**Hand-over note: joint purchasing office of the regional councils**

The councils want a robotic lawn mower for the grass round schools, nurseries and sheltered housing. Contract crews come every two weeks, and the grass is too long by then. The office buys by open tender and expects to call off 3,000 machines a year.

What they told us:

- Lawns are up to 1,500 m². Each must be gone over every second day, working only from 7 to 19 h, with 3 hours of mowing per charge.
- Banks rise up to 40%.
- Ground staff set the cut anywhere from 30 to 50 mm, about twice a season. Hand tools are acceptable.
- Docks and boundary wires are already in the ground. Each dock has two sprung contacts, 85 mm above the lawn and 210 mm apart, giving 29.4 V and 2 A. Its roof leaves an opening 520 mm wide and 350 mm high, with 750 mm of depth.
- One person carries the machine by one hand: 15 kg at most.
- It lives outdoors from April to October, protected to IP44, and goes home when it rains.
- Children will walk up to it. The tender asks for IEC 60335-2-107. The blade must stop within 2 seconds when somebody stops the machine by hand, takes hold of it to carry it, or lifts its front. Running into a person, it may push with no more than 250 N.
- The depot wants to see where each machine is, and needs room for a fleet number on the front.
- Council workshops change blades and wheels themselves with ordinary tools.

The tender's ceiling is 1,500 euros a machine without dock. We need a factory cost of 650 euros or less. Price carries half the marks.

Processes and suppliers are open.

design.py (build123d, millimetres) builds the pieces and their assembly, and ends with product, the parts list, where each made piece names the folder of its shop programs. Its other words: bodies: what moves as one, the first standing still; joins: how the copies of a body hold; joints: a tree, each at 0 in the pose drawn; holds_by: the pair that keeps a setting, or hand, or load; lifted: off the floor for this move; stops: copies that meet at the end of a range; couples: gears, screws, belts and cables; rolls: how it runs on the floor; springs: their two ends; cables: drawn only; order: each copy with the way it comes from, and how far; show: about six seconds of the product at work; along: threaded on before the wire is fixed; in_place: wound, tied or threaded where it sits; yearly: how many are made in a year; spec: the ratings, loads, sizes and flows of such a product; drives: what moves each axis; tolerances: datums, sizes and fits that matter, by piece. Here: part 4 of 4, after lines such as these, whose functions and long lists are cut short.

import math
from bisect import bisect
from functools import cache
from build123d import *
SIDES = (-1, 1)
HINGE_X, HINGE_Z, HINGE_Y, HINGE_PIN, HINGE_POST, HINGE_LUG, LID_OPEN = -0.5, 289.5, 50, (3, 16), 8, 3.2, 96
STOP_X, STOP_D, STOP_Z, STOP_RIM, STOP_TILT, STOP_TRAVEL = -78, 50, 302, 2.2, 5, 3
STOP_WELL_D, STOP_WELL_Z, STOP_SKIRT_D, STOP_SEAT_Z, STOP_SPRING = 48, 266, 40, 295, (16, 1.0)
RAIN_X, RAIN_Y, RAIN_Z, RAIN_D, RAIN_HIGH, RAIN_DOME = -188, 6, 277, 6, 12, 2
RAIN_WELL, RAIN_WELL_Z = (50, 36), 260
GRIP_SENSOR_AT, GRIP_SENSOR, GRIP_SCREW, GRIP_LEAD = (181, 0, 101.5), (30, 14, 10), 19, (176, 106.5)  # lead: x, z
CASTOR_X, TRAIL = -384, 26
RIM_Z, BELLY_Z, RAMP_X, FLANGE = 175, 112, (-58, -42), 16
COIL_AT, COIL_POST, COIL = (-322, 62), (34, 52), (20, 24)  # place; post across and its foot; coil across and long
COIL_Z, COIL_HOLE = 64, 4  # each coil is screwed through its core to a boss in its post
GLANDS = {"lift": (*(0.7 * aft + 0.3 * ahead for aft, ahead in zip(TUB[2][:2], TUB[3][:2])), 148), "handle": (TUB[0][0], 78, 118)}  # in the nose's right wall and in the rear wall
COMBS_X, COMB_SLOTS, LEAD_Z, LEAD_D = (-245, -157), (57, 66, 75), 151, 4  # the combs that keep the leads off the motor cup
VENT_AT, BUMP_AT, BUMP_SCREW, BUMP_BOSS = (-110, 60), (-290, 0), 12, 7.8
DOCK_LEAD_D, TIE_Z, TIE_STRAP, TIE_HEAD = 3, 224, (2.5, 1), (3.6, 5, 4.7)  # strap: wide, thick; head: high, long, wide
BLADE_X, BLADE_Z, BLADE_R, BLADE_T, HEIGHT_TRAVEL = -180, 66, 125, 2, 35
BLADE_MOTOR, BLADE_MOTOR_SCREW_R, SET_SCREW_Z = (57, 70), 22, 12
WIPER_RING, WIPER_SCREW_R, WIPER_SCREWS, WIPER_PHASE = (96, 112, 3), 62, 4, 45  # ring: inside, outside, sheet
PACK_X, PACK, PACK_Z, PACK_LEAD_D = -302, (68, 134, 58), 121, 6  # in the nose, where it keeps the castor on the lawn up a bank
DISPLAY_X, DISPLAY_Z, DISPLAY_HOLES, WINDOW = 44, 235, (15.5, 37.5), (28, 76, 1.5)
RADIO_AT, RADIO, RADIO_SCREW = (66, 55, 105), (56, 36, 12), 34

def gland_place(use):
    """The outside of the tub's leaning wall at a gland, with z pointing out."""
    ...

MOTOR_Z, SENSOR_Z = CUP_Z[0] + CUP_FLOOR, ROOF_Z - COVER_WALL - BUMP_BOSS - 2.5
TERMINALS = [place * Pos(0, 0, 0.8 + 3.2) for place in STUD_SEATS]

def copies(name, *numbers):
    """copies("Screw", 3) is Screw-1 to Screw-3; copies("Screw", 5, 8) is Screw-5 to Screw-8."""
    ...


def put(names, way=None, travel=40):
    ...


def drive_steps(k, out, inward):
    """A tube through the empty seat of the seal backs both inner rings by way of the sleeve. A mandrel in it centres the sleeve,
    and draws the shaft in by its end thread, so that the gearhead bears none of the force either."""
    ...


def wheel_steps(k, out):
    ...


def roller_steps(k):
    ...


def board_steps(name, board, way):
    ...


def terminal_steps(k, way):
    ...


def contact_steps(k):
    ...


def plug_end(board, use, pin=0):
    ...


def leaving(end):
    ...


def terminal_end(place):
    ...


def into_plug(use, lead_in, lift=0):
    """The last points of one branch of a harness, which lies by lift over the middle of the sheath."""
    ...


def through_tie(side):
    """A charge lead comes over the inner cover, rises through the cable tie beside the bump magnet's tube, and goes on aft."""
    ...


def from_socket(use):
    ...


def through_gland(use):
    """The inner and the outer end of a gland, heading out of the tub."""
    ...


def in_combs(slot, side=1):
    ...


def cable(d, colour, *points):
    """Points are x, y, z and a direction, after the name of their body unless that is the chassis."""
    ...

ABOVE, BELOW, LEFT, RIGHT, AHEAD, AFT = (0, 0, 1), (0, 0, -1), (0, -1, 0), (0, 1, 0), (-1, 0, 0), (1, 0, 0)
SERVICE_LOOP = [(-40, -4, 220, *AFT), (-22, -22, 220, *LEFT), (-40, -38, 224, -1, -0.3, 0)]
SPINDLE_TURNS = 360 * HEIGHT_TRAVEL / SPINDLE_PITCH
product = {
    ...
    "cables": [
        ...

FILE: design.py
        cable(PACK_LEAD_D, "red", (PACK_X + PACK[0] / 2, -COMB_SLOTS[0], LEAD_Z, *AFT), *in_combs(0, -1), (-122, -30, 158, 0.7, 0.7, 0.2), (-72, -2, 172, 1, 0.1, 0), plug_end("main", "battery")),
        cable(6, "black", ("cutting unit", BLADE_X + 12, 0, MOTOR_Z + BLADE_MOTOR[1], *ABOVE), (-140, 0, 196, *AFT), (-118, 0, 170, *BELOW), plug_end("main", "blade")),
        cable(2.5, "blue", ("cutting unit", BLADE_X + 12, 6, MOTOR_Z + BLADE_MOTOR[1], *ABOVE), (-140, 6, 196, *AFT), (-118, 10, 170, *BELOW), plug_end("main", "heat")),
        # Each harness of the shell enters its plug in one round sheath, with slack for the shell's travel; its branches are drawn one by one
        *(cable(DOCK_LEAD_D, "red" if s < 0 else "black", terminal_end(place), (-390, s * 111, 96, 0.6, -s * 0.6, 0.5), (-378, s * 88, 135, 0.2, -s * 0.4, 1), (-358, s * 62, 192, 0.7, -s * 0.4, 0.6),
                *through_tie(s), *into_plug("Dock", [(-130, -14, 224, *AFT)], -1.7 * s)) for s, place in zip(SIDES, TERMINALS[2:])),
        cable(3.5, "grey", (STOP_X, 0, STOP_WELL_Z - 28, *BELOW), *into_plug("Signal", SERVICE_LOOP)),
        *(cable(1.5, "blue", terminal_end(place), (RAIN_X + 30, 1.5 * s, RAIN_WELL_Z, *BELOW), (-142, 1.5 * s, 234, 1, 0, -0.7), (-90, 8, 220 + 2.7 * s, *AFT), *into_plug("Signal", SERVICE_LOOP, 2.7 * s))
          for s, place in zip(SIDES, TERMINALS)),
        # The leads from the inner cover are long enough to lift it by 100 and unplug them
        cable(LEAD_D, "red", from_socket("Dock"), (-122, -104, 168, *AHEAD), (-186, -106, 156, *AHEAD), (-204, -90, 153, *RIGHT), in_combs(2, -1)[1], (-132, -83, 160, 1, -0.3, 0), plug_end("main", "charge")),
        *(cable(d, colour, from_socket("Signal"), (-72, -76, z, -1, 0.5, 0), (-150, -62, z, *AHEAD), (-166, -78, z + 6, *LEFT), (-148, -92, z + 12, *AFT), (-121, y, 176, 0.1, 1, -0.4), plug_end("main", use))
          for use, d, colour, y, z in (("stop", 3.5, "grey", -76, 168), ("rain", 2.5, "blue", -62, 172))),
        # The two cores of each boundary coil are twisted together, and lie on the belly; they are drawn side by side
        *(cable(1.5, "yellow", *((COIL_AT[0] + 7 + d, -COIL_AT[1], z, *ABOVE) for z in (COIL_Z + COIL[1], 108)), *((COIL_AT[0] + 7 + d, y, 118, *RIGHT) for y in (-50, 70)),
                (-301, 90 - d, 119, 1, 0.5, 0.1), (-262, 102 - d, 138, 1, 0.1, 0.8), (-247, 103 - d, 146, *AFT), plug_end("front", "left coil", d)) for d in (-1.25, 1.25)),
        *(cable(1.5, "yellow", *((COIL_AT[0] + d, COIL_AT[1] + 7, z, *ABOVE) for z in (COIL_Z + COIL[1], 108)), (-319 + d, 80 - d, 119, 0.5, 1, 0.2), (-301, 96 - d, 121, 1, 0.6, 0.1),
                (-256, 111 - d, 134, 1, 0, 0.2), (-164, 104 - d, 146, 1, -0.1, 0), plug_end("front", "right coil", d)) for d in (-1.25, 1.25)),
        cable(LEAD_D, "grey", leaving(plug_end("front", "main")), (-191, 73, 159, 0.5, -1, 0), in_combs(0)[1], (-134, 51, 155, 1, -0.3, 0), plug_end("main", "front")),
        cable(LEAD_D, "black", (CASTOR_X, 0, RIM_Z + 2.5, *ABOVE), (CASTOR_X, 14, 190, *RIGHT), (CASTOR_X - 2, 40, 168, *BELOW), (-368, 66, 150, 0.4, 1, 0), (-340, 126, 148, 0.5, 1, 0),
              *map(leaving, through_gland("lift")[::-1]), *in_combs(1), (-122, 48, 164, 1, -0.9, 0), plug_end("main", "lift")),
        cable(LEAD_D, "black", (GRIP_LEAD[0], GRIP_SENSOR[0] / 2, GRIP_LEAD[1], *RIGHT), (GRIP_LEAD[0], 50, GRIP_LEAD[1], *RIGHT), (164, 72, 104, -1, 0.7, 0), (149, GLANDS["handle"][1], 108, -1, 0, 0.9),
              *map(leaving, through_gland("handle")[::-1]), (60, 80, 140, -1, 0, 0.7), (10, 72, 172, -1, -0.4, 0), (-30, 38, 166, -1, -0.9, -0.3), plug_end("main", "handle")),
        cable(4, "grey", leaving(plug_end("keys", "main")), (86, -44, 188, *LEFT), (56, -70, 186, *AHEAD), (29, -36, 196, *RIGHT), (26, 12, 198, -0.2, 1, 0), (-15, 36, 194, *AHEAD), plug_end("main", "keys")),
        cable(3, "grey", leaving(plug_end("keys", "display")), (DISPLAY_X + 20, 14, 210, *AHEAD), (DISPLAY_X - 6, 14, DISPLAY_Z - 9, *ABOVE)),
        cable(3.5, "grey", (RADIO_AT[0] - 18, RADIO_AT[1], RADIO_AT[2] + RADIO[2], *ABOVE), (10, 56, 187, *AHEAD), (-80, 68, 180, -1, 0, -0.2), plug_end("main", "radio")),
        cable(LEAD_D, "grey", (BUMP_AT[0] + 7, 0, SENSOR_Z + 5, *AFT), (-269, 14, 197, *RIGHT), (-270, 58, 196, *RIGHT), (-272, 82, 174, *BELOW), *in_combs(2), (-134, 81, 154, 1, 0.3, 0), plug_end("main", "bump")),
    ],
    "order": [
        put("Chassis tub-1"), put(copies("Guide rod", 2), ABOVE, 70), put(copies("Boundary coil", 2), ABOVE, 130), put(copies("Coil screw", 2), ABOVE, 130),
        put("Cable gland-1", gland_place("lift").z_axis.direction), put("Gland nut-1", -gland_place("lift").z_axis.direction, 20), put("Cable gland-2", AFT), put("Gland nut-2", AHEAD, 20), put("Drain plug-1", BELOW), put("Gland nut-3", ABOVE, 90),
        put("Castor bush-1", BELOW), put("Castor bush-2", ABOVE),
        {"group": "castor", "steps": [put("Castor stem-1"), put("Fork-1", BELOW), put("Castor nut-2", BELOW, 60), *roller_steps(1)]}, put("@castor", BELOW, 100),
        put("Lift magnet with thread lock-1", ABOVE), put("Lift sensor-1", ABOVE), put(copies("Lift sensor screw", 2), ABOVE),
        *drive_steps(1, LEFT, RIGHT), *drive_steps(2, RIGHT, LEFT),
        {"group": "spindle", "steps": [put("Height spindle-1"), put("Spindle O-ring-1", ABOVE, 80)]}, put("@spindle", BELOW, 90), put("Lower spindle clip-1", LEFT, 11),
        {"group": "cup", "steps": [put("Motor cup-1"), put(copies("Guide bush", 2), BELOW), put(copies("Guide bush", 3, 4), ABOVE), put(["Blade motor-1", "Blade rotor-1"], ABOVE, 125),
                                   put(copies("Sealing ring", 9, 12), BELOW), put(copies("Motor screw", 4), BELOW), put("Blade seal-1", BELOW)]},

        put("@cup", ABOVE, 135), put("Spindle nut-1", ABOVE, 20), put("Spindle nut-2", ABOVE, 20), put("Wiper-1", BELOW, 60), put("Wiper ring-1", BELOW, 60), put(copies("Wiper screw", WIPER_SCREWS), BELOW),
        {"group": "handle", "steps": [put("Handle-1"), put("Handle sensor-1", BELOW), put(copies("Handle sensor screw", 2), BELOW)]}, put("@handle", BELOW, 90),
        {"group": "guard", "steps": [put("Rear guard-1"), put(["Left corner block-1", "Right corner block-1"], ABOVE), put(copies("Corner screw", 4), BELOW)]},
        put("@guard", BELOW, 70), put(copies("Handle screw", 4), BELOW, 50),
        board_steps("Main board-1", "main", ABOVE), put("@main", ABOVE, 90), put(copies("Board screw", 8), ABOVE, 60),
        board_steps("Coil board-1", "front", ABOVE), put("@front", ABOVE, 80), put(copies("Board screw", 9, 10), ABOVE, 60),
        put("Radio module-1", ABOVE, 90), put(copies("Radio screw", 2), ABOVE, 80),
        put("Battery-1", ABOVE, 90), {"group": "strap", "steps": [put("Battery strap-1"), put("Battery pad-1", BELOW, 60)]}, put("@strap", ABOVE, 80), put(copies("Strap screw", 2), ABOVE, 80),
        {"group": "cover", "steps": [
            put("Inner cover-1"), put("Display window-1", ABOVE), put("Display-1", BELOW, 80), put(copies("Display screw", 4), BELOW, 70), put("Key mat-1", BELOW, 80),
            board_steps("Keypad board-1", "keys", BELOW), put("@keys", BELOW, 80), put(copies("Keypad screw", 6), BELOW, 70), put("Bump sensor-1", BELOW), put(copies("Sensor screw", 2), BELOW),
            put(["Signal socket-1", "Dock socket-1", "Vent-1"], ABOVE), put([*copies("Socket nut", 2), "Vent nut-1"], BELOW), put("Perimeter seal-1", BELOW)]},
        put("@cover", ABOVE, 60), put(copies("Cover screw", 12), ABOVE),
        {"group": "shell", "steps": [
            put("Shell-1"), put([*copies("Shell insert", 10), "Bump magnet-1"], BELOW), put("Catch magnet-1", ABOVE), put(["Stop switch-1", "Stop plunger-1"], ABOVE, 70), put("Switch nut-1", BELOW),
            {"group": "panel", "steps": [put("Top panel-1"), put(copies("Rain pin", 2), ABOVE), *terminal_steps(1, BELOW), *terminal_steps(2, BELOW),
                                         put("Stop button-1", ABOVE), put(copies("Keeper washer", 2), BELOW), put(copies("Keeper screw", 2), BELOW)]},
            put("Stop spring-1", ABOVE), put("@panel", ABOVE, 50), put(copies("Panel screw", 4), BELOW),
            {"group": "lid", "steps": [put("Lid-1"), put("Catch magnet-2", BELOW), put(copies("Hinge post", 2), BELOW), put("Hinge pin-1", RIGHT, 20), put("Hinge pin-2", LEFT, 20)]},
            put("@lid", ABOVE, 60), put(copies("Hinge spring washer", 2), BELOW), put(copies("Hinge screw", 2), BELOW), put("Nose insert-1", AHEAD),
            {"group": "bumper", "steps": [put("Bumper-1"), *contact_steps(1), *contact_steps(2)]}, {"put": ["@bumper"], "path": [[-0.1, 0, -1.8], [-330, 0, -50]]},
            put(copies("Bumper washer", 6), BELOW), put(copies("Bumper screw", 6), BELOW), {"put": ["Cable tie-1"], "in_place": "tied"},
            *(put([f"Mount {part}-{k}" for part in ("stud plate", "rubber", "nut plate")], BELOW) for k in range(1, 5))]},
        put("@shell", ABOVE, 290), put(copies("Mount washer", 4), BELOW, 20), put(copies("Mount screw", 4), BELOW, 20),
        # The shell's two plugs come to lie on the inner cover, and are screwed home through the left arch before the wheels go on
        {"put": ["Dock plug-1"], "path": [[0, 0, 10], [40, 0, 0], [0, -180, 0]]}, {"put": ["Signal plug-1"], "path": [[0, 0, 10], [0, -180, 0]]},
        *wheel_steps(1, LEFT), *wheel_steps(2, RIGHT),
        put("Blade hub-1", BELOW), put("Hub screw with thread lock-1", BELOW), put("Hub set screw with thread lock-1", AFT, 90),
        put("Star blade-1", BELOW, 60), put(copies("Blade screw with thread lock", 4), BELOW),
    ],
    "show": [
        {"move": {"lid": LID_OPEN}, "seconds": 0.8},
        {"move": {"lid": 0, "height spindle": 0.6 * SPINDLE_TURNS}, "seconds": 1},
        {"move": {"roll": 450, "blade": 2160}, "seconds": 2.4, "steady": True},
        {"move": {"roll": 300, "blade": 3240, "castor.turn": 180}, "seconds": 1.2},
        {"move": {"stop button": STOP_TRAVEL, "blade": 3420}, "seconds": 0.4},
        {"move": {"stop button": 0}, "seconds": 0.3},
    ],
    "spec": {
        "grams": 13300, "volts": 25.9, "watts": 62, "ip": 44, "run_hours": 3, "use": "outdoor, wet", "rpm": 3600,
        "work": [{"drive": "height spindle", "by": "hand", "out": "cutting height", "travel": HEIGHT_TRAVEL, "newtons": 15}],
        "loads": [*({"on": "Handle-1", "newtons": 135, "way": way, "at": [180, 0, 108]} for way in (AFT, ABOVE)), {"on": "Lid-1", "newtons": 50, "way": BELOW, "at": [56, 0, 290]}],
    },
}
